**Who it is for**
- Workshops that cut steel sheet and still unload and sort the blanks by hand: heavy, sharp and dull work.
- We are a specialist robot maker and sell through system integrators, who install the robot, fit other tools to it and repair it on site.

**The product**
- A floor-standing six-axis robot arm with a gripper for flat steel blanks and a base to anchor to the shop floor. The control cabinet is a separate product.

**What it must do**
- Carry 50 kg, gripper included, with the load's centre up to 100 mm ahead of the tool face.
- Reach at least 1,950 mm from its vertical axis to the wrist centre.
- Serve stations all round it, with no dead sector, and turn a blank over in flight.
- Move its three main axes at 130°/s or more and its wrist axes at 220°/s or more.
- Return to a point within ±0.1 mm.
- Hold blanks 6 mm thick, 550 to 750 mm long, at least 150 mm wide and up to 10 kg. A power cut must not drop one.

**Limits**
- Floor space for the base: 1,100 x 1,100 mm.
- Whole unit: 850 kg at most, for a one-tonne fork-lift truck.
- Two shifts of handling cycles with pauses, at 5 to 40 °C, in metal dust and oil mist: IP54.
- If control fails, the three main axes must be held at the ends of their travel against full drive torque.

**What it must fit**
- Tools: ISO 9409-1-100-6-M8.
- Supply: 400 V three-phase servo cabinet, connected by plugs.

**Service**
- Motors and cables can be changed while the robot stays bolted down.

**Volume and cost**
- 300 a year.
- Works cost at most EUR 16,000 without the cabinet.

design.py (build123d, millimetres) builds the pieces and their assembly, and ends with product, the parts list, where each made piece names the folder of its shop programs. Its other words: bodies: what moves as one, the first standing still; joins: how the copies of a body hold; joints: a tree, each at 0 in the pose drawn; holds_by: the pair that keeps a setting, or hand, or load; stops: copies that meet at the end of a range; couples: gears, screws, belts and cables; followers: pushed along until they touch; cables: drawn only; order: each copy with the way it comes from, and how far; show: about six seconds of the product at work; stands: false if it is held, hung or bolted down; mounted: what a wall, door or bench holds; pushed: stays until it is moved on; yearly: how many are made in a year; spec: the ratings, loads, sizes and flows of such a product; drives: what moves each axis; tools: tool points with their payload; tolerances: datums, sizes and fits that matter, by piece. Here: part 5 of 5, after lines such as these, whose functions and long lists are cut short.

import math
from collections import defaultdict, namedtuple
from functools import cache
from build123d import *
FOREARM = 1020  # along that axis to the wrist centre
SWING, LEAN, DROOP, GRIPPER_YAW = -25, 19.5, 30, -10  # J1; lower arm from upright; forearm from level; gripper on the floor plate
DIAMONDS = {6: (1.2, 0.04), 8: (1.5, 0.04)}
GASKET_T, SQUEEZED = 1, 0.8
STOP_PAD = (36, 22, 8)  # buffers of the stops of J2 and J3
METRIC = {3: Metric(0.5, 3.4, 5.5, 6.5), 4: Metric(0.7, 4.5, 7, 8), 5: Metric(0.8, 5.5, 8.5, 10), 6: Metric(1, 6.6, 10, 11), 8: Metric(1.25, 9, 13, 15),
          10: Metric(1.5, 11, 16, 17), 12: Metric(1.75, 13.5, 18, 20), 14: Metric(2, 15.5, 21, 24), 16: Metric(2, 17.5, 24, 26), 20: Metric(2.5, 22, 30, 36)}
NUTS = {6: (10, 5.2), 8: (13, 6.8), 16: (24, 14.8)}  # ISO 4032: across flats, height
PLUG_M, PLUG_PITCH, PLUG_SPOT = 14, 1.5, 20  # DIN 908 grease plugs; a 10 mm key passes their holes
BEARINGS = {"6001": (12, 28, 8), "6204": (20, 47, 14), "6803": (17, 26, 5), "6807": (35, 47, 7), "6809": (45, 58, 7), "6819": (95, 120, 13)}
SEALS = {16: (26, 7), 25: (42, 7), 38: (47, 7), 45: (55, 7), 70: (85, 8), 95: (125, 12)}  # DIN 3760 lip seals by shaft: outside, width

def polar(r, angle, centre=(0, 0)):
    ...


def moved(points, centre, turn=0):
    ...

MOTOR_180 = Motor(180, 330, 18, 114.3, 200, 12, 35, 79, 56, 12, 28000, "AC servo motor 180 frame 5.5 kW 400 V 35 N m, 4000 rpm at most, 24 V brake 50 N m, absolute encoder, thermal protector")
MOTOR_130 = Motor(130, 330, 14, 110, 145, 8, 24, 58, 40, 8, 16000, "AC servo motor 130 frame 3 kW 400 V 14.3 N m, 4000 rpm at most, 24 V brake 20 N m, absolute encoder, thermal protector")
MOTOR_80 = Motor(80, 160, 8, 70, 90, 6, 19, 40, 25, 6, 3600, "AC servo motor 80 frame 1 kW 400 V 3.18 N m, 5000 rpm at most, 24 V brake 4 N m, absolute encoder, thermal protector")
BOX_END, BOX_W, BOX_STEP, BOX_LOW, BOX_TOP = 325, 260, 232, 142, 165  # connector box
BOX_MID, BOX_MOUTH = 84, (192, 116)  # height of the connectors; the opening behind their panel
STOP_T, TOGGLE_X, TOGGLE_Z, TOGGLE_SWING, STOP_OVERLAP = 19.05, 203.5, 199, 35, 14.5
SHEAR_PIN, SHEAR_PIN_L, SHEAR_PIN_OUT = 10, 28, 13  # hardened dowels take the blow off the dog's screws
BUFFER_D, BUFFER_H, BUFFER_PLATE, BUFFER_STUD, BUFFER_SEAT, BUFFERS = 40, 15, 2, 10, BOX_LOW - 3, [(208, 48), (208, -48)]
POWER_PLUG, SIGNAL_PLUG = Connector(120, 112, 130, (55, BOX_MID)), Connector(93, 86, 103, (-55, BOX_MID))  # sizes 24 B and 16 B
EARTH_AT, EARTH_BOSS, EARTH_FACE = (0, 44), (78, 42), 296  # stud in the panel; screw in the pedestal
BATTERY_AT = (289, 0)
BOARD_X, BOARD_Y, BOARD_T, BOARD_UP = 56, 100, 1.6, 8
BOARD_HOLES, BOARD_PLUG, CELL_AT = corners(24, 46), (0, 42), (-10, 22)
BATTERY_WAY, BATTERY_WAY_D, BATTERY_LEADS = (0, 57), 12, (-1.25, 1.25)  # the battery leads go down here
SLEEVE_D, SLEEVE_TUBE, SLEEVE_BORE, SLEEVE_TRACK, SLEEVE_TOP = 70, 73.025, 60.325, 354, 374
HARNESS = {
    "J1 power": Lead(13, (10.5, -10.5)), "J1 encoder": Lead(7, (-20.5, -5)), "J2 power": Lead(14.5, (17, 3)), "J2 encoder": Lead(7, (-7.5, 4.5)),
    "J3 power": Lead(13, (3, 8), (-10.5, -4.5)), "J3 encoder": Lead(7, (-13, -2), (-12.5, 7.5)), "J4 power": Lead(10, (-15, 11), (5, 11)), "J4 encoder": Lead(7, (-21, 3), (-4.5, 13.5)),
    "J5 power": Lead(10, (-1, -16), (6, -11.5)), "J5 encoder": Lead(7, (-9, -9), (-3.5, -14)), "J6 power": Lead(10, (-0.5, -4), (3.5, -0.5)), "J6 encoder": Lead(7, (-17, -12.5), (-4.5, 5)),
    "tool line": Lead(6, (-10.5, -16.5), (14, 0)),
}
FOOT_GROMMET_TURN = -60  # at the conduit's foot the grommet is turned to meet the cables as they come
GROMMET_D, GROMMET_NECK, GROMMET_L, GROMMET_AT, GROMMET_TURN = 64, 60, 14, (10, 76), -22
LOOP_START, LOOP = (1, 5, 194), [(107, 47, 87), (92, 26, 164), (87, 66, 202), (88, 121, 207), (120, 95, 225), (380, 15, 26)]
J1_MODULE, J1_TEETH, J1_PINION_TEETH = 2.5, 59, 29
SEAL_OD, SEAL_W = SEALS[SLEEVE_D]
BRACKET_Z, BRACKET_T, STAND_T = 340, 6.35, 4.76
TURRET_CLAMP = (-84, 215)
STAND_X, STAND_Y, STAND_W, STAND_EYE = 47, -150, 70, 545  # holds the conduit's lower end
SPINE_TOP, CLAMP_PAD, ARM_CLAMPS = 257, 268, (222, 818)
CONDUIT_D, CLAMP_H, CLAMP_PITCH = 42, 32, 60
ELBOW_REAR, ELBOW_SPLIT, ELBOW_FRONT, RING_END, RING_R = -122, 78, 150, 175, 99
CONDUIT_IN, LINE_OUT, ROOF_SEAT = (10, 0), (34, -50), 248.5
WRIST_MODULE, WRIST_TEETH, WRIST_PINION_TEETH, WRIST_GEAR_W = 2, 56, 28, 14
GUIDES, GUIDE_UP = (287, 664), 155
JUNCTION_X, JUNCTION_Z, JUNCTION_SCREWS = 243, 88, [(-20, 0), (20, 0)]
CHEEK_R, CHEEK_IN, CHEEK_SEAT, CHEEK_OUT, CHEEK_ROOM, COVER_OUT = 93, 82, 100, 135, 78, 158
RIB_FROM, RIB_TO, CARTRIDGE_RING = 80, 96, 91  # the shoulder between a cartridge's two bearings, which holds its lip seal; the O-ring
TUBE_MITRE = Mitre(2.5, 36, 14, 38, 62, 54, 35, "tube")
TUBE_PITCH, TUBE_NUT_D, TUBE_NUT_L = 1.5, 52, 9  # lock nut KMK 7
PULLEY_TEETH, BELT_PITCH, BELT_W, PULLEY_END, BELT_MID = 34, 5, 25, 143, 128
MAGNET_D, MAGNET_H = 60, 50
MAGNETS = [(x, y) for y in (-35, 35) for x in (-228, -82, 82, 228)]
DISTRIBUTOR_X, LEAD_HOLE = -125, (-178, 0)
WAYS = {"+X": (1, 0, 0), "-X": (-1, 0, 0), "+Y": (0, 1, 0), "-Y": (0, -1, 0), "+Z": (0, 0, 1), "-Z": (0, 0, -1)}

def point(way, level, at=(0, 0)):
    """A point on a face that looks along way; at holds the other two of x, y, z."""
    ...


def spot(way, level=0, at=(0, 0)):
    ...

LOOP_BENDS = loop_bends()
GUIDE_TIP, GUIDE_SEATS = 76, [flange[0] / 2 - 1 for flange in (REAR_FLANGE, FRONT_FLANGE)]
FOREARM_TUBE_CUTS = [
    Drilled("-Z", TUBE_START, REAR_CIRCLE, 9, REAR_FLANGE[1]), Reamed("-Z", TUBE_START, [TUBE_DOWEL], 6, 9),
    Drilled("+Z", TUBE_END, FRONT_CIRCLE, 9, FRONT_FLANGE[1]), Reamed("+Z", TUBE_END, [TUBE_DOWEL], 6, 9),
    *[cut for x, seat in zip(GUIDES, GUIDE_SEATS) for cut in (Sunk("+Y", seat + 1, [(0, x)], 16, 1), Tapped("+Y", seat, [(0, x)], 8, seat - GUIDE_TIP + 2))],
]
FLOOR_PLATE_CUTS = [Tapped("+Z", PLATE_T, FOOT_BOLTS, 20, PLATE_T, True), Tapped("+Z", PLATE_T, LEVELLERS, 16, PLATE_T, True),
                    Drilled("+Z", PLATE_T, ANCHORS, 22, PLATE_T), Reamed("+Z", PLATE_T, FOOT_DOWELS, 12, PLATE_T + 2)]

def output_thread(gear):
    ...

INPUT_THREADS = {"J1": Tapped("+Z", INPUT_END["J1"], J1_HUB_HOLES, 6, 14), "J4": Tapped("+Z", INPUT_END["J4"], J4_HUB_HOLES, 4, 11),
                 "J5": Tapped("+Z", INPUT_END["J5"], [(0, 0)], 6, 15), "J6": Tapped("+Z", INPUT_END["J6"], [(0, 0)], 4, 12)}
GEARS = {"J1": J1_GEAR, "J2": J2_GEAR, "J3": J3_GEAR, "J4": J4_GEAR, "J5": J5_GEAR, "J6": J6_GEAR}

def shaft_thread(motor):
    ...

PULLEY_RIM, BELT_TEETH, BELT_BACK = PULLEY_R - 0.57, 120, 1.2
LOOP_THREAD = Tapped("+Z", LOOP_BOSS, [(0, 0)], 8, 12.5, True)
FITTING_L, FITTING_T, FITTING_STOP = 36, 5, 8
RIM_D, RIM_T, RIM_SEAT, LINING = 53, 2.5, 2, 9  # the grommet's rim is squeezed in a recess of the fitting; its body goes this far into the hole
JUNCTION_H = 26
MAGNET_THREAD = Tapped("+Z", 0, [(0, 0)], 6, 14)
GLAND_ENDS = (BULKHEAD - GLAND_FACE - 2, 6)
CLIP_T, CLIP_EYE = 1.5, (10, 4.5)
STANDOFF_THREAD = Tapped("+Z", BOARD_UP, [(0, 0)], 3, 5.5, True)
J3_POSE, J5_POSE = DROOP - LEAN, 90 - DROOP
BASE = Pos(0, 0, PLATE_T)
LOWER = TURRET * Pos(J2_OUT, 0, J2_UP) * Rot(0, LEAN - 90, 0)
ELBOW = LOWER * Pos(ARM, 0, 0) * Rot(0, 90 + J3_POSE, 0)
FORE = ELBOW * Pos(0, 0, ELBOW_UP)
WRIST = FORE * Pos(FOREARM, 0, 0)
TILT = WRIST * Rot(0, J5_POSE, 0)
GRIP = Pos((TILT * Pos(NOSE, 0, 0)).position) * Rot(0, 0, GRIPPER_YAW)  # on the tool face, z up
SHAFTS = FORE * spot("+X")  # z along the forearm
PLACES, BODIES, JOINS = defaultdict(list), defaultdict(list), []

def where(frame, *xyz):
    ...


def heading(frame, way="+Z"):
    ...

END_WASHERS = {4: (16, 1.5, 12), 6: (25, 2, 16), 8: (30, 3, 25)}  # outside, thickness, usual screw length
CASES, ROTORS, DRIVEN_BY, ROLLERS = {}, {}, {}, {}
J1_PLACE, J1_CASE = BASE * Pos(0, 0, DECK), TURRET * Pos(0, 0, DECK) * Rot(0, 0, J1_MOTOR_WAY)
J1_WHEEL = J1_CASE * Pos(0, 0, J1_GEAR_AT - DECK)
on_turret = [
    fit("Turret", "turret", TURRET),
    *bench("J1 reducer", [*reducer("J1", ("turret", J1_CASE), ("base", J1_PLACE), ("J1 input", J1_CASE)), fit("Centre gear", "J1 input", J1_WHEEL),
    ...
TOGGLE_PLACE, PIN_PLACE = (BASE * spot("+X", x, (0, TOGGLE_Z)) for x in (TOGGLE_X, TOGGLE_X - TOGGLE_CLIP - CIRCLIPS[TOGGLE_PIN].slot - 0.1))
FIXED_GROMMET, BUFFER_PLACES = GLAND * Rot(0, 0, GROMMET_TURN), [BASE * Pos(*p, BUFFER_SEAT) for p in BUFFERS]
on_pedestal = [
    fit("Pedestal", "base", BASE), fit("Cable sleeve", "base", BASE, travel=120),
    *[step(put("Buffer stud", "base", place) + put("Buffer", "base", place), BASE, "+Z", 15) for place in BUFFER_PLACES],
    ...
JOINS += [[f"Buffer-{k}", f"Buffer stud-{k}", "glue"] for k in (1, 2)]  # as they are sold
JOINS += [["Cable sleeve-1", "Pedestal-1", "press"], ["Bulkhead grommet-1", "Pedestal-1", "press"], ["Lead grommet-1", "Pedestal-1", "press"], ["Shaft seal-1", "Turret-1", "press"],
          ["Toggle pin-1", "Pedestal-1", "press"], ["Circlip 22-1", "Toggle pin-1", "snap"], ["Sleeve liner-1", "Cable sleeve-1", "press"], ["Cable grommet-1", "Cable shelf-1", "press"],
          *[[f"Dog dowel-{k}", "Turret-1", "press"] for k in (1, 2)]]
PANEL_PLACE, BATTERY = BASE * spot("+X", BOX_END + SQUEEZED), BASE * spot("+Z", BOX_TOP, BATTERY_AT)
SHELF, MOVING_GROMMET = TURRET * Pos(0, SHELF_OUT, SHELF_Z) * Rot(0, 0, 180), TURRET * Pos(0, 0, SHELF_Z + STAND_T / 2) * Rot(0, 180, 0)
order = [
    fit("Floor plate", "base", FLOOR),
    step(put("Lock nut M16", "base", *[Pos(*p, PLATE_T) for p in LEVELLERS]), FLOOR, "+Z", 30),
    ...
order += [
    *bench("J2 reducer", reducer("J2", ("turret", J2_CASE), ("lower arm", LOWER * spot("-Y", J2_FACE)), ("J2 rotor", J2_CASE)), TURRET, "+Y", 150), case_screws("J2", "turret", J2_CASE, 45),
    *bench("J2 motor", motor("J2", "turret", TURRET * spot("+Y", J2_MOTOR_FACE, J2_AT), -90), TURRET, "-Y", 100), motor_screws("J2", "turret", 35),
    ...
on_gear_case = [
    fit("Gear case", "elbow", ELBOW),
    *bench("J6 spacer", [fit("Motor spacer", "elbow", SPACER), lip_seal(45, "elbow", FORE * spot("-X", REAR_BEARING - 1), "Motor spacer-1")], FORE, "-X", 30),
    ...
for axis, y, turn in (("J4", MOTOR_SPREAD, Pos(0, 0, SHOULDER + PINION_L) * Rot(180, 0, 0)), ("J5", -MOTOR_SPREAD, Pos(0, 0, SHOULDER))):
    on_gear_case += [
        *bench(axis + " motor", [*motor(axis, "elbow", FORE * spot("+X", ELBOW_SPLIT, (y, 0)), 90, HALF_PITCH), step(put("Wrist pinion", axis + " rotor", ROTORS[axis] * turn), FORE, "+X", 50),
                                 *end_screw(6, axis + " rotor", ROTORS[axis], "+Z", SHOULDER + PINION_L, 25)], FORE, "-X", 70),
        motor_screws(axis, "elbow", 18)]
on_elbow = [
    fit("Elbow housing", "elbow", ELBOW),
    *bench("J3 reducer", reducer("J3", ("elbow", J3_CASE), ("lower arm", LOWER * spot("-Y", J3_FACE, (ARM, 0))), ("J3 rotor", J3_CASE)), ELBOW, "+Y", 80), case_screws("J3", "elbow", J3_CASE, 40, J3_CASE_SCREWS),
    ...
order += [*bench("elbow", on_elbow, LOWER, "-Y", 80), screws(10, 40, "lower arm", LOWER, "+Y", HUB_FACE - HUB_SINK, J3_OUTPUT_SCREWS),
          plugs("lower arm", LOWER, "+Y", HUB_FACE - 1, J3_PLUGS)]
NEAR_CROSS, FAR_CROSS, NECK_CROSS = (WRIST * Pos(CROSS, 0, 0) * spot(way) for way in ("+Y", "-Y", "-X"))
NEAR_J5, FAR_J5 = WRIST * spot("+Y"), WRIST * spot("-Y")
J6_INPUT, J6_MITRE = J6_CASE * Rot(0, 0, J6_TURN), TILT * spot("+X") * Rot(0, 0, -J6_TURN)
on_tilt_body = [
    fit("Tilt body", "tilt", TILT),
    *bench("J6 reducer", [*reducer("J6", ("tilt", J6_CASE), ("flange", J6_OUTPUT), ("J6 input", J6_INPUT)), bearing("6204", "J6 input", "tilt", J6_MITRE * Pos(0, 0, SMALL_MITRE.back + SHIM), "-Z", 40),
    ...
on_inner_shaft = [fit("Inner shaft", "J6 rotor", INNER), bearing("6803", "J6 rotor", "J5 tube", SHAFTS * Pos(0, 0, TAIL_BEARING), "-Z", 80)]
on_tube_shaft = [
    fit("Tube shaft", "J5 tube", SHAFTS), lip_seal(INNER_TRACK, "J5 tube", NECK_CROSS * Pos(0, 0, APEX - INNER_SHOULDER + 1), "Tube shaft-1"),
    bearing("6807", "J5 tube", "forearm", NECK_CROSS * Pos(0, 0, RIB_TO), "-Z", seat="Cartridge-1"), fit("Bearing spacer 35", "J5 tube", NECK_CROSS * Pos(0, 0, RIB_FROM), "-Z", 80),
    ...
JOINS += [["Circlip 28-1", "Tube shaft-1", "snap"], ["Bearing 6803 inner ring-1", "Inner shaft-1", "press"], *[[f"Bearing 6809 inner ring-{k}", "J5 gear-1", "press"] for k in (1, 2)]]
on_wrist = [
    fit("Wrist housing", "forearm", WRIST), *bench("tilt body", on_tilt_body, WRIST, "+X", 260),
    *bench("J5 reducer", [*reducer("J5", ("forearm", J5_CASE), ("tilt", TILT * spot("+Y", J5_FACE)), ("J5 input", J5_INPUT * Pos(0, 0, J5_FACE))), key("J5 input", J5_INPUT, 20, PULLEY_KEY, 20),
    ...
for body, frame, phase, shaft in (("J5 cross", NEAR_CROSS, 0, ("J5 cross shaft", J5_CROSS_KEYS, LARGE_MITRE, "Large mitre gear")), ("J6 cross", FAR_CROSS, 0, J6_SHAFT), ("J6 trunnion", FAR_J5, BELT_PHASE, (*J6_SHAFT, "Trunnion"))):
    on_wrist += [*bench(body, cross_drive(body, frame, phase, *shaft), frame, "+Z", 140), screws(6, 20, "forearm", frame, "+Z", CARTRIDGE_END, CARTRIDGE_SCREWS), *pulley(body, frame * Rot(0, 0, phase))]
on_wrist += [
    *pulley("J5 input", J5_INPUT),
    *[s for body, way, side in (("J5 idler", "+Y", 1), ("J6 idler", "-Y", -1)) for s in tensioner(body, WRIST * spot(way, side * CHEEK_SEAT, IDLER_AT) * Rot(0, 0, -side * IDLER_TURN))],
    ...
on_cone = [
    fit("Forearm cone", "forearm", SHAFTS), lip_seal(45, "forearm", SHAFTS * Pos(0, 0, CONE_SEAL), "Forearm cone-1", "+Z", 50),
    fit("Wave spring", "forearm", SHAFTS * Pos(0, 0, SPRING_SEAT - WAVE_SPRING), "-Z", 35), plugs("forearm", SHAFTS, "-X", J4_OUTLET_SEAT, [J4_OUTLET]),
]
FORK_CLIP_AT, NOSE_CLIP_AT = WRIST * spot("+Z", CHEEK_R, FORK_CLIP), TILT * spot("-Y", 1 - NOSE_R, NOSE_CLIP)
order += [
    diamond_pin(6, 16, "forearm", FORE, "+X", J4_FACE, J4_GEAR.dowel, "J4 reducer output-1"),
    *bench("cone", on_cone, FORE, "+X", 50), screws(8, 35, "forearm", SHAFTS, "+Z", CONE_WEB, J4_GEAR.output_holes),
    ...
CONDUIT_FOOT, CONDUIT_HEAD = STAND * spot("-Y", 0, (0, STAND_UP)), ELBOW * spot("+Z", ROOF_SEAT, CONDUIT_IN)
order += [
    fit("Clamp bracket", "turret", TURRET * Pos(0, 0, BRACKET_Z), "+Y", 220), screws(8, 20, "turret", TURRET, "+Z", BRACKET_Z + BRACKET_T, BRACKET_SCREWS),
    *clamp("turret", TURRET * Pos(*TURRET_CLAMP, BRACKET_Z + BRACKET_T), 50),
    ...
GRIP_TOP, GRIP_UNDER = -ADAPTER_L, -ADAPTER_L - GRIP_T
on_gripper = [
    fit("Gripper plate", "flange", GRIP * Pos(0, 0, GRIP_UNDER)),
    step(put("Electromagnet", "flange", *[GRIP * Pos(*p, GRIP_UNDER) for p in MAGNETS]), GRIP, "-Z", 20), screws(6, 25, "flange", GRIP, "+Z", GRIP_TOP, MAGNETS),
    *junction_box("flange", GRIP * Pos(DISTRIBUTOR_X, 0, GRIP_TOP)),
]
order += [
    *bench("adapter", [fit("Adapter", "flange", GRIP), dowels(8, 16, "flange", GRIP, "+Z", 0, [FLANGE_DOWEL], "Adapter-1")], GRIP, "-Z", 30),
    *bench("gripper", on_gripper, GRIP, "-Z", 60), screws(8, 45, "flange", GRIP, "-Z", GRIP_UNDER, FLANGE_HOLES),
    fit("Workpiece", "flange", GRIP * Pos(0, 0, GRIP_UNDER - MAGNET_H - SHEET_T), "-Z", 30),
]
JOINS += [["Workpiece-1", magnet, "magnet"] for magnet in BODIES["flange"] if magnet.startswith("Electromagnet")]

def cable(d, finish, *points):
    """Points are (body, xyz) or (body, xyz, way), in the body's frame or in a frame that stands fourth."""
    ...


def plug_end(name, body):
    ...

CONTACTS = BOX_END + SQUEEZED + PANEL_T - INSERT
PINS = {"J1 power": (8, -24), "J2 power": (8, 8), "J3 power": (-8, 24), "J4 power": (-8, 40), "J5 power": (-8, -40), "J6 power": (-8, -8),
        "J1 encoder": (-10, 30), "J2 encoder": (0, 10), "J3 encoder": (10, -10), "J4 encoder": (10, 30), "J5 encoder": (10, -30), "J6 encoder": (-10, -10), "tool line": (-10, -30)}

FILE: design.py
# The way of each cable over the turret, from the shelf to its motor or to the conduit
ON_THE_TURRET = {
    "J1 power": [(-14, -23, 508)], "J1 encoder": [(23, -12, 490)],
    "J2 power": [(55, -70, 592), (111, -96, 644)], "J2 encoder": [(22, -27, 503), (41, -58, 531), (127, -203, 646)],
    "J3 power": [(2, -2, 488), (23, -73, 531)], "J3 encoder": [(23, -36, 499), (34, -71, 526)],
    "J4 power": [(29, -7, 498), (49, -76, 521)], "J4 encoder": [(46, -27, 501), (55, -98, 542)],
    "J5 power": [(9, -66, 513), (28, -101, 524)], "J5 encoder": [(16, -82, 508), (17, -97, 517)],
    "J6 power": [(4, -12, 481), (21, -57, 507)], "J6 encoder": [(31, -54, 502), (47, -100, 539)],
    "tool line": [(27, -63, 496), (45, -112, 521)],
}
# The way of each motor's cables through the elbow
IN_THE_ELBOW = {
    "J3 power": [(-5, -9, 217), (-19, -21, 200), (-67, -54, 188), (-135, -68, 153), (-140, -63, 99), (-103, -63, 68), (-24, -89, 84)],
    "J3 encoder": [(-63, -42, 179), (-66, -49, 143), (-62, -51, 121), (-48, -60, 102), (-25, -80, 75), (-19, -136, 74)],
    "J4 power": [(15, 20, 215), (11, 44, 199), (-7, 69, 196)], "J4 encoder": [(-1, 27, 214), (-24, 73, 211)],
    "J5 power": [(15, -27, 208), (-2, -80, 197)], "J5 encoder": [(2, -20, 221), (-17, -39, 209)],
    "J6 power": [(7, 0, 219), (-11, 1, 205)], "J6 encoder": [(-4, 7, 217), (-38, 8, 207)],
}


def from_the_base(name):
    """A cable's size, finish and way from its socket through the bulkhead, round the loop, up the sleeve and over the turret."""
    d, (u, v), _ = HARNESS[name]
    socket = POWER_PLUG if "power" in name else SIGNAL_PLUG
    loop = [Pos(LOOP_START) * Rot(180, 0, 0), *[section for bend in LOOP_BENDS for section in bend]]
    return [d, POWER if socket is POWER_PLUG else SIGNAL, ("base", (CONTACTS, *moved([PINS[name]], socket.at)[0]), "-X"), *[("base", (u, v, z), "-Z", FIXED_GROMMET) for z in GLAND_ENDS[::-1]],
            *[("base", (u, v, 0), "-Z", BASE * section) for section in loop[::-1]], *[("turret", (u, v, s * GROMMET_L / 2), "-Z", MOVING_GROMMET) for s in (1, -1)],
            *[("turret", p) for p in ON_THE_TURRET[name]]]


def into_the_conduit(name):
    return [("turret", (*HARNESS[name].in_conduit, z), "+Z", CONDUIT_FOOT * Rot(0, 0, FOOT_GROMMET_TURN)) for z in (-LINING, FITTING_L)]


def out_of_the_conduit(name):
    d, _, at = HARNESS[name]
    return [d, POWER if "power" in name else SIGNAL, *[("elbow", (*at, z), "-Z", CONDUIT_HEAD) for z in (FITTING_L, -LINING)]]


def coil(body, frame, turns, lead=8):
    """A stretch of spiral cord about the z axis of frame."""
    return [(body, (*polar(COIL_R, 90 * k), lead * k / 4), (*polar(2 * math.pi * COIL_R, 90 * k + 90), lead), frame) for k in range(round(4 * turns) + 1)]


def through_the_clip(body, place):
    return [(body, (x, *CLIP_EYE), "+X", place) for x in (-6, 6)]


CONDUIT_Y = CLAMP_PAD + CLAMP_H
LEAD_Z, COIL_R = GRIP_UNDER - 14, 28
POWER, SIGNAL = "black rubber", "dark grey rubber"
# Supply: all from the cabinet, through the two sockets on the pedestal. The stop buttons cut the drives there, and the brakes then close.
#   400 V three-phase from six servo drives: J2 45 A peak (4 mm2), J1 and J3 25 A (2.5 mm2), J4 to J6 10 A (1 mm2). Each power cable also has earth and the brake's pair.
#   24 V 5 A for the six brakes, by the power socket. 24 V 4 A, by the signal socket and the tool line, on two contacts and two cores each way, makes the eight magnets let go; without it they hold.
#   5 V 1 A for the six encoders, by the signal socket; each encoder cable has the serial pair, the motor's thermal protector and the 3.6 V back-up pair from the battery board.
#   Fuses, overload trips and the earth bar are in the cabinet; the back-up cell has its diode and 100 ohm limiter on the board.
#   Each motor has its own two cables from the sockets, screened and rated for 180 degrees of twist a metre and, where they move, bends of 7 diameters.
#   Those of J3 to J6 and the tool line go up the arm in the conduit; between its two fittings only the conduit is drawn
# The harness is renewed ready-made, with the robot on its plate. Each cable ends in a module that unclips from its socket's frame, and the grommets are split;
#   modules and motor plugs pass the bores one by one, the conduit and its fittings stay on the harness, and the loop is laid in its guides through the hatches.
cables = [
    *[cable(*from_the_base(name), plug_end(name, "turret")) for name, lead in HARNESS.items() if not lead.in_conduit],
    *[cable(*from_the_base(name), *into_the_conduit(name)) for name, lead in HARNESS.items() if lead.in_conduit],
    cable(CONDUIT_D, "black plastic",
          *[("turret", (STAND_X, STAND_Y - y, STAND_EYE), "-Y") for y in (FITTING_STOP, FITTING_L)], ("turret", (-50, -282, 524), (-1, 0, -0.3)), ("turret", (-152, -182, 474)), ("turret", (-198, -35, 423)), ("turret", (-212, 110, 374)),
          ("turret", (*TURRET_CLAMP, BRACKET_Z + BRACKET_T + CLAMP_H), "+X"), ("turret", (60, 245, 376)),
          ("lower arm", (-120, CONDUIT_Y, -28)), ("lower arm", (20, CONDUIT_Y, -46)), ("lower arm", (ARM_CLAMPS[0], CONDUIT_Y, 0), "+X"), ("lower arm", (520, CONDUIT_Y - 4, -4)),
          ("lower arm", (ARM_CLAMPS[1], CONDUIT_Y, 0), "+X"), ("elbow", (-27, 298, -26)), ("elbow", (-90, 250, 167)), ("elbow", (-62, 182, 312)), ("elbow", (-4, 88, 400)),
          *[("elbow", (*CONDUIT_IN, ROOF_SEAT + z), "-Z") for z in (FITTING_L, FITTING_STOP)]),
    *[cable(*out_of_the_conduit(name), *[("elbow", p) for p in way], plug_end(name, "elbow")) for name, way in IN_THE_ELBOW.items()],
    cable(*out_of_the_conduit("tool line"), ("elbow", (23, -10, 200)), ("elbow", (30, -43, 201)), ("elbow", (*LINE_OUT, ROOF_SEAT - 6), "+Z"), ("elbow", (*LINE_OUT, ROOF_SEAT + 22), "+Z"),
          ("elbow", (42, -78, 302)), ("elbow", (60, -135, 288)), ("elbow", (84, -172, 232)), ("elbow", (150, -178, 168), "+X"), ("elbow", (196, -128, 214)), ("elbow", (172, -58, 262)),  # a loop for the turn of J4
          ("forearm", (JUNCTION_X - 27, 0, JUNCTION_Z + 18), "+X")),
    cable(6, SIGNAL, ("forearm", (JUNCTION_X + 3, 0, JUNCTION_Z + JUNCTION_H), "+Z"), ("forearm", (GUIDES[0], 0, GUIDE_UP), "+X"), ("forearm", (470, 0, 128)), ("forearm", (GUIDES[1], 0, GUIDE_UP), "+X"),
          ("forearm", (770, -55, 120)), *through_the_clip("forearm", FORK_CLIP_AT),
          *coil("forearm", WRIST * spot("-X", -114, (-120, 99 + COIL_R)) * Rot(0, 0, 90), 3.75, -8),  # a spiral stretch pays out for J5, and another for J6
          ("forearm", (FOREARM - 70, -86, 104)), ("forearm", (FOREARM, -75, 92)), ("tilt", (5, -74, 81)), ("tilt", (62, -75, 50)), *through_the_clip("tilt", NOSE_CLIP_AT),
          *coil("tilt", GRIP * spot("+X", 6, (78 + COIL_R, 16)) * Rot(0, 0, 180), 4.5, -8), ("flange", (-85, 85, 56)),
          ("flange", (DISTRIBUTOR_X, 0, GRIP_TOP + JUNCTION_H), "-Z")),
    *[cable(4, "white rubber", ("flange", (DISTRIBUTOR_X - 12, y / 4, GRIP_TOP + JUNCTION_H), "+Z"), ("flange", (LEAD_HOLE[0] + 19, y / 5, GRIP_TOP + 54), "-X"), ("flange", (LEAD_HOLE[0], y / 10, GRIP_TOP - 2), "-Z"),
             ("flange", (MAGNETS[0][0] + 25, y * 0.475, LEAD_Z - 10), (-1, y / 64, 0))) for y in (-40, 40)],
    *[cable(4, "white rubber", ("flange", (a[0] + MAGNET_D / 2, a[1], LEAD_Z), "+X"), ("flange", ((a[0] + b[0]) / 2, a[1] * 1.2, LEAD_Z - 10), "+X"), ("flange", (b[0] - MAGNET_D / 2, b[1], LEAD_Z), "+X"))
      for a, b in zip(MAGNETS, MAGNETS[1:]) if a[1] == b[1]],
    *[cable(2, finish, ("base", (x, BOARD_PLUG[1], BOARD_UP + BOARD_T), "+Z", BATTERY), ("base", (x, 49.5, 17), "+Y", BATTERY), ("base", (x, BATTERY_WAY[1], BOARD_UP + BOARD_T), "-Z", BATTERY), ("base", (x, BATTERY_WAY[1], 0), "-Z", BATTERY),
            ("base", (x, BATTERY_WAY[1], -14), "-Z", BATTERY), ("base", (BATTERY_AT[0] + x, 0, 140), "-Y"), ("base", (CONTACTS, SIGNAL_PLUG.at[0], BOX_MID + 35 + x), "+X")) for x, finish in zip(BATTERY_LEADS, ("red rubber", "black rubber"))],
    # earth: from the power socket to the pedestal's own screw, and on to the panel's stud
    cable(5, "yellow rubber", ("base", (CONTACTS, POWER_PLUG.at[0] + 8, BOX_MID + 46), "-X"), ("base", (EARTH_FACE - 2, EARTH_BOSS[0] - 3, BOX_MID + 18)), ("base", (EARTH_FACE + 5, EARTH_BOSS[0], EARTH_BOSS[1] + 5), "-Z")),
    cable(5, "yellow rubber", ("base", (EARTH_FACE + 5, EARTH_BOSS[0] - 5, EARTH_BOSS[1]), "-Y"), ("base", (EARTH_FACE + 9, 40, EARTH_AT[1] - 5)), ("base", (BOX_END + SQUEEZED - 3, EARTH_AT[0] + 5, EARTH_AT[1]), "-Y")),
]


# ================================================================ product
def made(name, material, finish, **more):
    return {name: {"folder": name.lower().replace(" ", "_"), "material": material, "finish": finish, **more}}


def bought(name, sold_as, grams, finish="bright steel", material="steel", **more):
    return {name: {"bought": sold_as, "grams": grams, "finish": finish, "material": material, **more}}


def threads(*tapped):
    return [{"male": False, "d": t.m, "pitch": METRIC[t.m].pitch, "from": list(point(t.way, t.level, p)), "to": list(point(t.way, t.level, p) - Vector(WAYS[t.way]) * t.depth)} for t in tapped if t for p in t.points]


def male(d, pitch, start, end):
    return [{"male": True, "d": d, "pitch": pitch, "from": [0, 0, start], "to": [0, 0, end]}]


ORANGE, BLACK, BRIGHT, DARK = "#f2660c paint", "black paint", "bright steel", "blackened steel"
IRON, ALLOY, GEAR_STEEL, BAR = "ductile iron", "aluminium A356", "case-hardening steel 16MnCr5", "aluminium 6061-T6"
POWER_SOLD = "heavy rectangular connector 24 B with levers, modular, 500 V, contacts for 70 A (J2), 40 A (J1, J3) and 16 A, IP65"
SIGNAL_SOLD = "heavy rectangular connector 16 B with levers, modular, 100 contacts, 50 V 4 A, IP65"
BUFFER_SOLD = f"stop buffer {BUFFER_D} x {BUFFER_H}, polyurethane 95 Shore A, bonded to a steel plate with stud M8 x {BUFFER_STUD}"
pieces = {
    **made("Floor plate", "mild steel S235", "dark grey paint", threads=threads(FLOOR_PLATE_CUTS[1])), **made("Pedestal", IRON, BLACK), **made("Turret", IRON, ORANGE), **made("Lower arm", IRON, ORANGE),
    **made("Elbow housing", ALLOY, ORANGE), **made("Gear case", ALLOY, ORANGE), **made("Rear cover", ALLOY, ORANGE), **made("Motor cover", ALLOY, ORANGE),
    **made("Forearm cone", BAR, ORANGE), **made("Forearm tube", ALLOY, ORANGE, threads=threads(*FOREARM_TUBE_CUTS[5::2])), **made("Wrist housing", ALLOY, ORANGE), **made("Wrist cover", ALLOY, ORANGE), **made("Tilt body", IRON, ORANGE),
    **made("Cable sleeve", "steel C45", BRIGHT), **made("Centre gear", GEAR_STEEL, BRIGHT), **made("J1 pinion", GEAR_STEEL, BRIGHT), **made("Wrist pinion", GEAR_STEEL, BRIGHT),
    **made("J4 gear", GEAR_STEEL, BRIGHT), **made("J5 gear", GEAR_STEEL, BRIGHT), **made("Tube shaft", "alloy steel 42CrMo4", BRIGHT), **made("Inner shaft", "alloy steel 42CrMo4", BRIGHT),
    **made("Quill", "alloy steel 42CrMo4", BRIGHT), **made("J5 cross shaft", "alloy steel 42CrMo4", BRIGHT), **made("J6 cross shaft", "alloy steel 42CrMo4", BRIGHT),
    **made("Cartridge", "aluminium 7075-T6", "aluminium"), **made("Trunnion", "steel C45", BRIGHT), **made("Motor spacer", BAR, "aluminium"), **made("Tool flange", "alloy steel 42CrMo4", DARK),
    **made("Adapter", BAR, "dark grey anodised aluminium"), **made("Gripper plate", BAR, "dark grey anodised aluminium"),
    **made("Connector panel", "mild steel S235", BLACK), **made("Clamp bracket", "mild steel S235", "zinc steel"), **made("Conduit stand", "mild steel S235", BLACK),
    **made("Cable shelf", "mild steel S235", "zinc steel"), **made("Stop dog", "steel C45", ORANGE), **made("Stop toggle", "steel C45", BLACK), **made("Toggle pin", "alloy steel 42CrMo4", DARK),
    **made("Gland plate", "mild steel S235", "zinc steel"), **made("Front hatch", "mild steel S235", BLACK), **made("Side hatch", "mild steel S235", BLACK),
    **made("Battery case", "ABS", "black plastic"), **made("Battery board", "FR4", "green plastic"),
    **{name: piece for cover in ("Wrist", "Rear", "Motor", "Panel", "Battery") for name, piece in made(cover + " gasket", "rubber NBR", "black rubber").items()},
    **bought("Cable grommet", "split multi-hole cable grommet 64 with panel groove, NBR, IP65", 35, "black rubber", "rubber NBR"),
    **bought("Bulkhead grommet", "split multi-hole compression grommet 70 for a stuffing box, NBR, IP65, with strain relief", 90, "black rubber", "rubber NBR"),
    **bought("Loop guide", "cable guide ring 56 with M8 boss", 10, "black plastic", "PA6", threads=threads(LOOP_THREAD)),
    **bought("Conduit grommet", "split multi-hole sealing insert with rim for a conduit fitting NW 36, NBR, IP65, with strain relief", 22, "black rubber", "rubber NBR"),
    **bought("Sleeve liner", "cable protection tube 60 x 56 x 226 with collar, HDPE", 90, "black plastic", "HDPE"),
    **bought("Line clip", "cushioned P-clip for a 6 mm cable, M5", 4, "zinc steel"), "Set screw": {"bought": "ISO4026 M6x8", "finish": DARK},
    "Levelling screw": {"bought": "ISO4017 M16x70", "finish": "zinc steel"}, **{f"Lock nut M{m}": {"bought": f"ISO4032 M{m}", "finish": "zinc steel"} for m in NUTS},
    **bought("Shaft seal", f"rotary shaft seal {SLEEVE_D} x {SEAL_OD} x {SEAL_W}, type A, FKM", 25, "black rubber", "rubber FKM"),
    **{name: piece for d, grams in ((16, 5), (25, 9), (38, 9), (45, 9), (95, 85))
       for name, piece in bought(f"Shaft seal {d}", "rotary shaft seal {} x {} x {}, type A, FKM".format(d, *SEALS[d]), grams, "black rubber", "rubber FKM").items()},
    **bought("Buffer", BUFFER_SOLD, 20, "black rubber", "TPU"), **bought("Buffer stud", BUFFER_SOLD, 24, "zinc steel", threads=male(8, 1.25, 0, -BUFFER_STUD)),

    **bought("Dog dowel", f"hardened dowel pin {SHEAR_PIN} m6 x {SHEAR_PIN_L}, steel, ISO 8734", 18),
    **bought("Stop pad", "buffer pad {} x {} x {}, polyurethane 95 Shore A".format(*STOP_PAD), 8, "black rubber", "TPU"), **bought("Lead grommet", "two-hole grommet 12, NBR", 1, "black rubber", "rubber NBR"),
    **{name: piece for part, grams in (("hub", 90), ("roller", 90)) for name, piece in bought(f"Tensioner {part}", "eccentric belt tensioner with ball-bearing roller 44 x 27, throw 10", grams).items()},
    **bought("Grease plug", "screw plug DIN 908 M14x1.5", 17, "zinc steel", threads=male(PLUG_M, PLUG_PITCH, 0, -12)),
    **bought("Shaft nut", "self-locking bearing lock nut KMK 7, M35x1.5", 60, threads=[{"male": False, "d": TUBE_MITRE.bore, "pitch": TUBE_PITCH, "from": [0, 0, 0], "to": [0, 0, TUBE_NUT_L]}]),
    **bought("Circlip 28", "bore circlip DIN 472 28 x 1.2, groove 29.4 x 1.3", 1.8, DARK, "spring steel"),
    **bought("Circlip 22", "shaft circlip DIN 471 22 x 1.2, groove 21 x 1.3", 1.5, DARK, "spring steel"),
    **bought("Wave spring", "bearing preload wave spring that clings in a 58 bore, free height 5, 120 N at 3", 3, material="spring steel"),
    **bought("Shim 12", "shim ring DIN 988 12 x 17 x 2", 2), **bought("Shim 20", "shim ring DIN 988 20 x 28 x 2", 5), **bought("Shim 35", "shim ring DIN 988 35 x 45 x 2", 10),
    **bought("Bearing washer", "hardened and ground shim washer 12 x 26 x 2", 6.5),
    **bought("Bearing spacer 20", "hardened and ground inner ring 20 x 25 x 16", 22), **bought("Bearing spacer 35", "spacer sleeve 35 x 38 x 16", 21),
    **bought("Seal sleeve", "hardened and ground seal sleeve 35 x 38 x 9", 12),
    **bought("Tube mitre gear", "spiral mitre gear module 2.5, 36 teeth, left hand, hardened and lapped, bore 35 with keyway", 560),
    **bought("Large mitre gear", "spiral mitre gear module 2.5, 36 teeth, right hand, hardened and lapped, bore 20 with keyway", 600),
    **bought("Small mitre gear", "spiral mitre gear module 2, 20 teeth, one of a lapped pair, hardened, bore 12 with keyway", 70),
    **bought("Pulley", f"timing pulley HTD 5M, {PULLEY_TEETH} teeth, {BELT_W} mm belt, bore 20, keyway", 160, "aluminium", "aluminium"),
    **bought("Belt", f"timing belt round-tooth 5 mm, {BELT_W} wide, endless, 600 long, {BELT_TEETH} teeth", 60, "black rubber", "rubber", flexible=True),
    **bought("Conduit clamp foot", "split conduit holder NW 36", 45, "black plastic", "PA6"), **bought("Conduit clamp cap", "split conduit holder NW 36", 25, "black plastic", "PA6"),
    **bought("Conduit fitting", "flanged conduit fitting NW 36", 50, "black plastic", "PA6"),
    **bought("Cable gland", "cable gland M12x1.5", 10, "nickel", "brass", threads=male(12, 1.5, 0, -8)),
    **bought("Junction box", "junction box for actuator leads, 24 V 4 A, IP67", 70, "light grey plastic", "PA6"),
    **bought("Line guide", "eye bolt M8 x 80, class 8.8", 45, "zinc steel", threads=male(8, 1.25, GUIDE_TIP + 28, GUIDE_TIP)),
    **bought("Base socket", POWER_SOLD, 450, "light grey paint", "aluminium"), **bought("Cabinet plug", POWER_SOLD, 500, "dark grey paint", "aluminium"),
    **bought("Signal socket", SIGNAL_SOLD, 280, "light grey paint", "aluminium"), **bought("Signal plug", SIGNAL_SOLD, 320, "dark grey paint", "aluminium"),
    **bought("Standoff", "hexagon standoff M3 x 8, male and female", 2, "brass", "brass", threads=threads(STANDOFF_THREAD) + male(3, 0.5, 0, -6)),
    **bought("Workpiece", "steel sheet blank, 6.35 thick", 4750, "steel", prop=True),
    **bought("Electromagnet", "permanent electro holding magnet 60 x 50, 600 N on 6 mm sheet without current, 24 V 11 W to let go", 945, "zinc steel", threads=threads(MAGNET_THREAD)),
}
for name in PLACES:
    kind, _, size = name.partition(" ")
    if kind == "Screw":
        pieces[name] = {"bought": "ISO4762 " + size, "finish": ORANGE if size in ("M8x35", "M8x40", "M10x40", "M10x45") else DARK}
    elif kind == "Dowel":
        pieces[name] = {"bought": "ISO2338 " + size}
    elif kind == "Diamond":
        d, length = map(int, size.split()[1].split("x"))
        pieces |= bought(name, f"diamond locating pin {d} x {length}, hardened, shank p6, head {d - DIAMONDS[d][1]:g} over lands of {DIAMONDS[d][0]:g}", round(0.0047 * d**2 * length, 1))
    elif kind == "Rod":
        pieces[name] = {"bought": "ROD " + size, "finish": "zinc steel"}
    elif kind == "O-ring":
        pieces[name] = {"bought": "ORING " + size, "material": "rubber NBR"}
    elif kind == "Key":
        pieces |= bought(name, "parallel key DIN6885 A " + size.replace("x", " x "), round(math.prod(map(int, size.split("x"))) * 0.0074, 1))
for m, (outside, t, _) in END_WASHERS.items():
    pieces |= bought(f"End washer {m}", f"shaft end washer {m + 0.4} x {outside} x {t}", round(0.0058 * outside**2 * t))
for size, (bore, outside, width) in BEARINGS.items():
    grams = 0.0047 * (outside**2 - bore**2) * width
    for part, share in (("inner", 0.35), ("outer", 0.65)):
        pieces |= bought(f"Bearing {size} {part} ring", f"ball bearing {size} 2RS, {bore} x {outside} x {width}", round(grams * share))
for m in (MOTOR_180, MOTOR_130, MOTOR_80):
    for part, share in (("stator", 0.58), ("brake", 0.17), ("encoder", 0.03)):
        pieces |= bought(f"Motor {m.frame} {part}", m.name, round(m.grams * share), BLACK)
    pieces |= bought(f"Motor {m.frame} rotor", m.name, round(m.grams * 0.22), threads=threads(shaft_thread(m)))
for axis, gear in GEARS.items():
    pieces |= bought(f"{axis} reducer case", gear.name, round(gear.grams * 0.3), DARK if axis in ("J1", "J5") else ORANGE)
    pieces |= bought(f"{axis} reducer output", gear.name, round(gear.grams * 0.655), threads=threads(axis != "J5" and output_thread(gear)))
    pieces |= bought(f"{axis} reducer input", gear.name, round(gear.grams * 0.045), threads=threads(INPUT_THREADS.get(axis)))


def hinge(name, on, moves, frame, way, turns=None):
    return {"name": name, "type": "hinge", "on": on, "moves": moves, "at": where(frame, 0, 0, 0), "axis": heading(frame, way), **({"range": turns} if turns else {})}


def spinner(body, on, frame, way="+Z"):
    return hinge(body, on, body, frame, way)


def geared(follows, drive, ratio, follower, driver, **more):
    return {"follows": follows, "drive": drive, "ratio": ratio, "between": [follower, driver], **more}


def reduced(follows, axis, sign=1):
    return geared(follows, axis, sign * GEARS[axis].ratio, f"{axis} reducer input-1", f"{axis} reducer output-1", unit=True)


J1_STAGE, WRIST_STAGE = J1_TEETH / J1_PINION_TEETH, WRIST_TEETH / WRIST_PINION_TEETH
product = {
    "name": "Six-axis handling robot, 50 kg, with magnet gripper",
    "yearly": 300,
    "pieces": pieces,
    "bodies": {"base": BODIES["base"], **BODIES},
    "joins": JOINS,
    "tolerances": {"together": [["Turret", "Stop dog"]]},
    "joints": [
        hinge("J1", "base", "turret", J1_PLACE * Pos(0, 0, 70), "+Z", [-180 - SWING, 180 - SWING]),
        hinge("J2", "turret", "lower arm", LOWER * Pos(0, 140, 0), "+Y", [-90 - LEAN, 135 - LEAN]),
        hinge("J3", "lower arm", "elbow", ELBOW * Pos(0, 147, 0), "+Y", [-170 - J3_POSE, 80 - J3_POSE]),
        hinge("J4", "elbow", "forearm", FORE * Pos(184, 0, 0), "+X", [-190, 190]),
        hinge("J5", "forearm", "tilt", WRIST, "+Y", [-125 - J5_POSE, 125 - J5_POSE]),
        hinge("J6", "tilt", "flange", TILT * Pos(148, 0, 0), "+X", [-360, 360]),
        {**hinge("J1 toggle", "base", "J1 toggle", TOGGLE_PLACE * Pos(0, 0, STOP_T / 2), "+Z", [-TOGGLE_SWING, TOGGLE_SWING]), "holds_by": "load"},
        spinner("J1 input", "turret", J1_WHEEL), spinner("J1 rotor", "turret", ROTORS["J1"], "-Z"),
        spinner("J2 rotor", "turret", ROTORS["J2"]), spinner("J3 rotor", "elbow", ROTORS["J3"]),
        spinner("J4 input", "elbow", SHAFTS * Pos(0, 0, RING_END)), spinner("J4 rotor", "elbow", ROTORS["J4"]),
        spinner("J5 rotor", "elbow", ROTORS["J5"]), spinner("J5 tube", "forearm", NECK_CROSS * Pos(0, 0, RIB_FROM), "-Z"),
        spinner("J5 cross", "forearm", NEAR_CROSS * Pos(0, 0, RIB_FROM)), spinner("J5 input", "forearm", NEAR_J5 * Pos(0, 0, CHEEK_SEAT)),
        spinner("J6 rotor", "elbow", ROTORS["J6"]), spinner("J6 cross", "forearm", FAR_CROSS * Pos(0, 0, RIB_FROM)),
        spinner("J6 trunnion", "forearm", FAR_J5 * Pos(0, 0, RIB_FROM)), spinner("J6 input", "tilt", J6_MITRE * Pos(0, 0, 40)),
        *[spinner(body, "forearm", place * Pos(0, 0, BELT_MID - CHEEK_SEAT)) for body, place in ROLLERS.items()],
    ],
    "followers": [{"joint": "J1 toggle", "between": ["Stop toggle-1", "Stop dog-1"], "pushed": True}],
    "stops": [{"joint": "J1 toggle", "at": s * TOGGLE_SWING, "between": ["Stop toggle-1", buffer]} for s, buffer in ((-1, "Buffer-1"), (1, "Buffer-2"))],
    # The wrist is a differential. Besides these ratios, the controller turns the J5 rotor by -2 x J4, and the J6 rotor by J4 - J5;
    "couples": [
        reduced("J1 input", "J1", -1), geared("J1 rotor", "J1 input", -J1_STAGE, "J1 pinion-1", "Centre gear-1"),
        reduced("J2 rotor", "J2"), reduced("J3 rotor", "J3", -1),
        reduced("J4 input", "J4"), geared("J4 rotor", "J4 input", -WRIST_STAGE, "Wrist pinion-1", "J4 gear-1"),
        reduced("J5 input", "J5"), {"follows": "J5 cross", "drive": "J5 input", "between": ["Pulley-1", "Pulley-4"], "belt": "Belt-1"},
        geared("J5 tube", "J5 cross", 1, "Tube mitre gear-1", "Large mitre gear-1"), geared("J5 rotor", "J5 tube", -WRIST_STAGE, "Wrist pinion-2", "J5 gear-1"),
        reduced("J6 input", "J6"), geared("J6 trunnion", "J6 input", -1, "Small mitre gear-4", "Small mitre gear-1"),
        {"follows": "J6 cross", "drive": "J6 trunnion", "between": ["Pulley-2", "Pulley-3"], "belt": "Belt-2"},
        geared("J6 rotor", "J6 cross", 1, "Small mitre gear-2", "Small mitre gear-3"),
    ],
    "drives": [
        {"joint": "J1", "by": DRIVEN_BY["J1"], "rated": 1370, "peak": 4100, "speed": 175, "brake": True},
        {"joint": "J2", "by": DRIVEN_BY["J2"], "rated": 3700, "peak": 9300, "speed": 150, "brake": True},
        {"joint": "J3", "by": DRIVEN_BY["J3"], "rated": 1560, "peak": 3900, "speed": 175, "brake": True},
        {"joint": "J4", "by": DRIVEN_BY["J4"], "rated": 206, "peak": 600, "speed": 250, "brake": True},
        {"joint": "J5", "by": DRIVEN_BY["J5"], "rated": 206, "peak": 600, "speed": 250, "brake": True, "with": "J4"},
        {"joint": "J6", "by": DRIVEN_BY["J6"], "rated": 127, "peak": 410, "speed": 355, "brake": True, "with": "J5"},  # it turns with J4 as well
    ],
    # The 50 kg include the gripper and its sheet.
    "tools": [{"on": "Tool flange-1", "at": where(GRIP, 0, 0, 0), "payload_kg": 50}],
    "cables": cables,
    "order": order,
    "show": [
        {"move": {"J2": 22, "J3": -2, "J5": -20}, "seconds": 1},
        {"move": {"J2": -12, "J3": -8, "J5": 20}, "seconds": 1},
        {"move": {"J1": 70, "J2": 10, "J3": -15, "J5": 5, "J6": 90}, "seconds": 1.5},
        {"move": {"J1": 20, "J2": -10, "J3": -30, "J4": 100, "J5": -10, "J6": -90}, "seconds": 1.5},
        {"move": {"J1": -40, "J2": 10, "J3": -20, "J4": -95, "J5": -70, "J6": 0}, "seconds": 1.5},
        {"move": {"J1": 0, "J2": 0, "J3": 0, "J4": 0, "J5": 0, "J6": 0}, "seconds": 1.5},
    ],
    "stands": False,
    "mounted": ["Floor plate-1"],  # eight M20 anchors hold it, inside a fenced cell; neither is drawn
    "spec": {"grams": 746000, "volts": 400, "ip": 54, "mates": [["Tool flange-1", "PCD 100"]]},
}
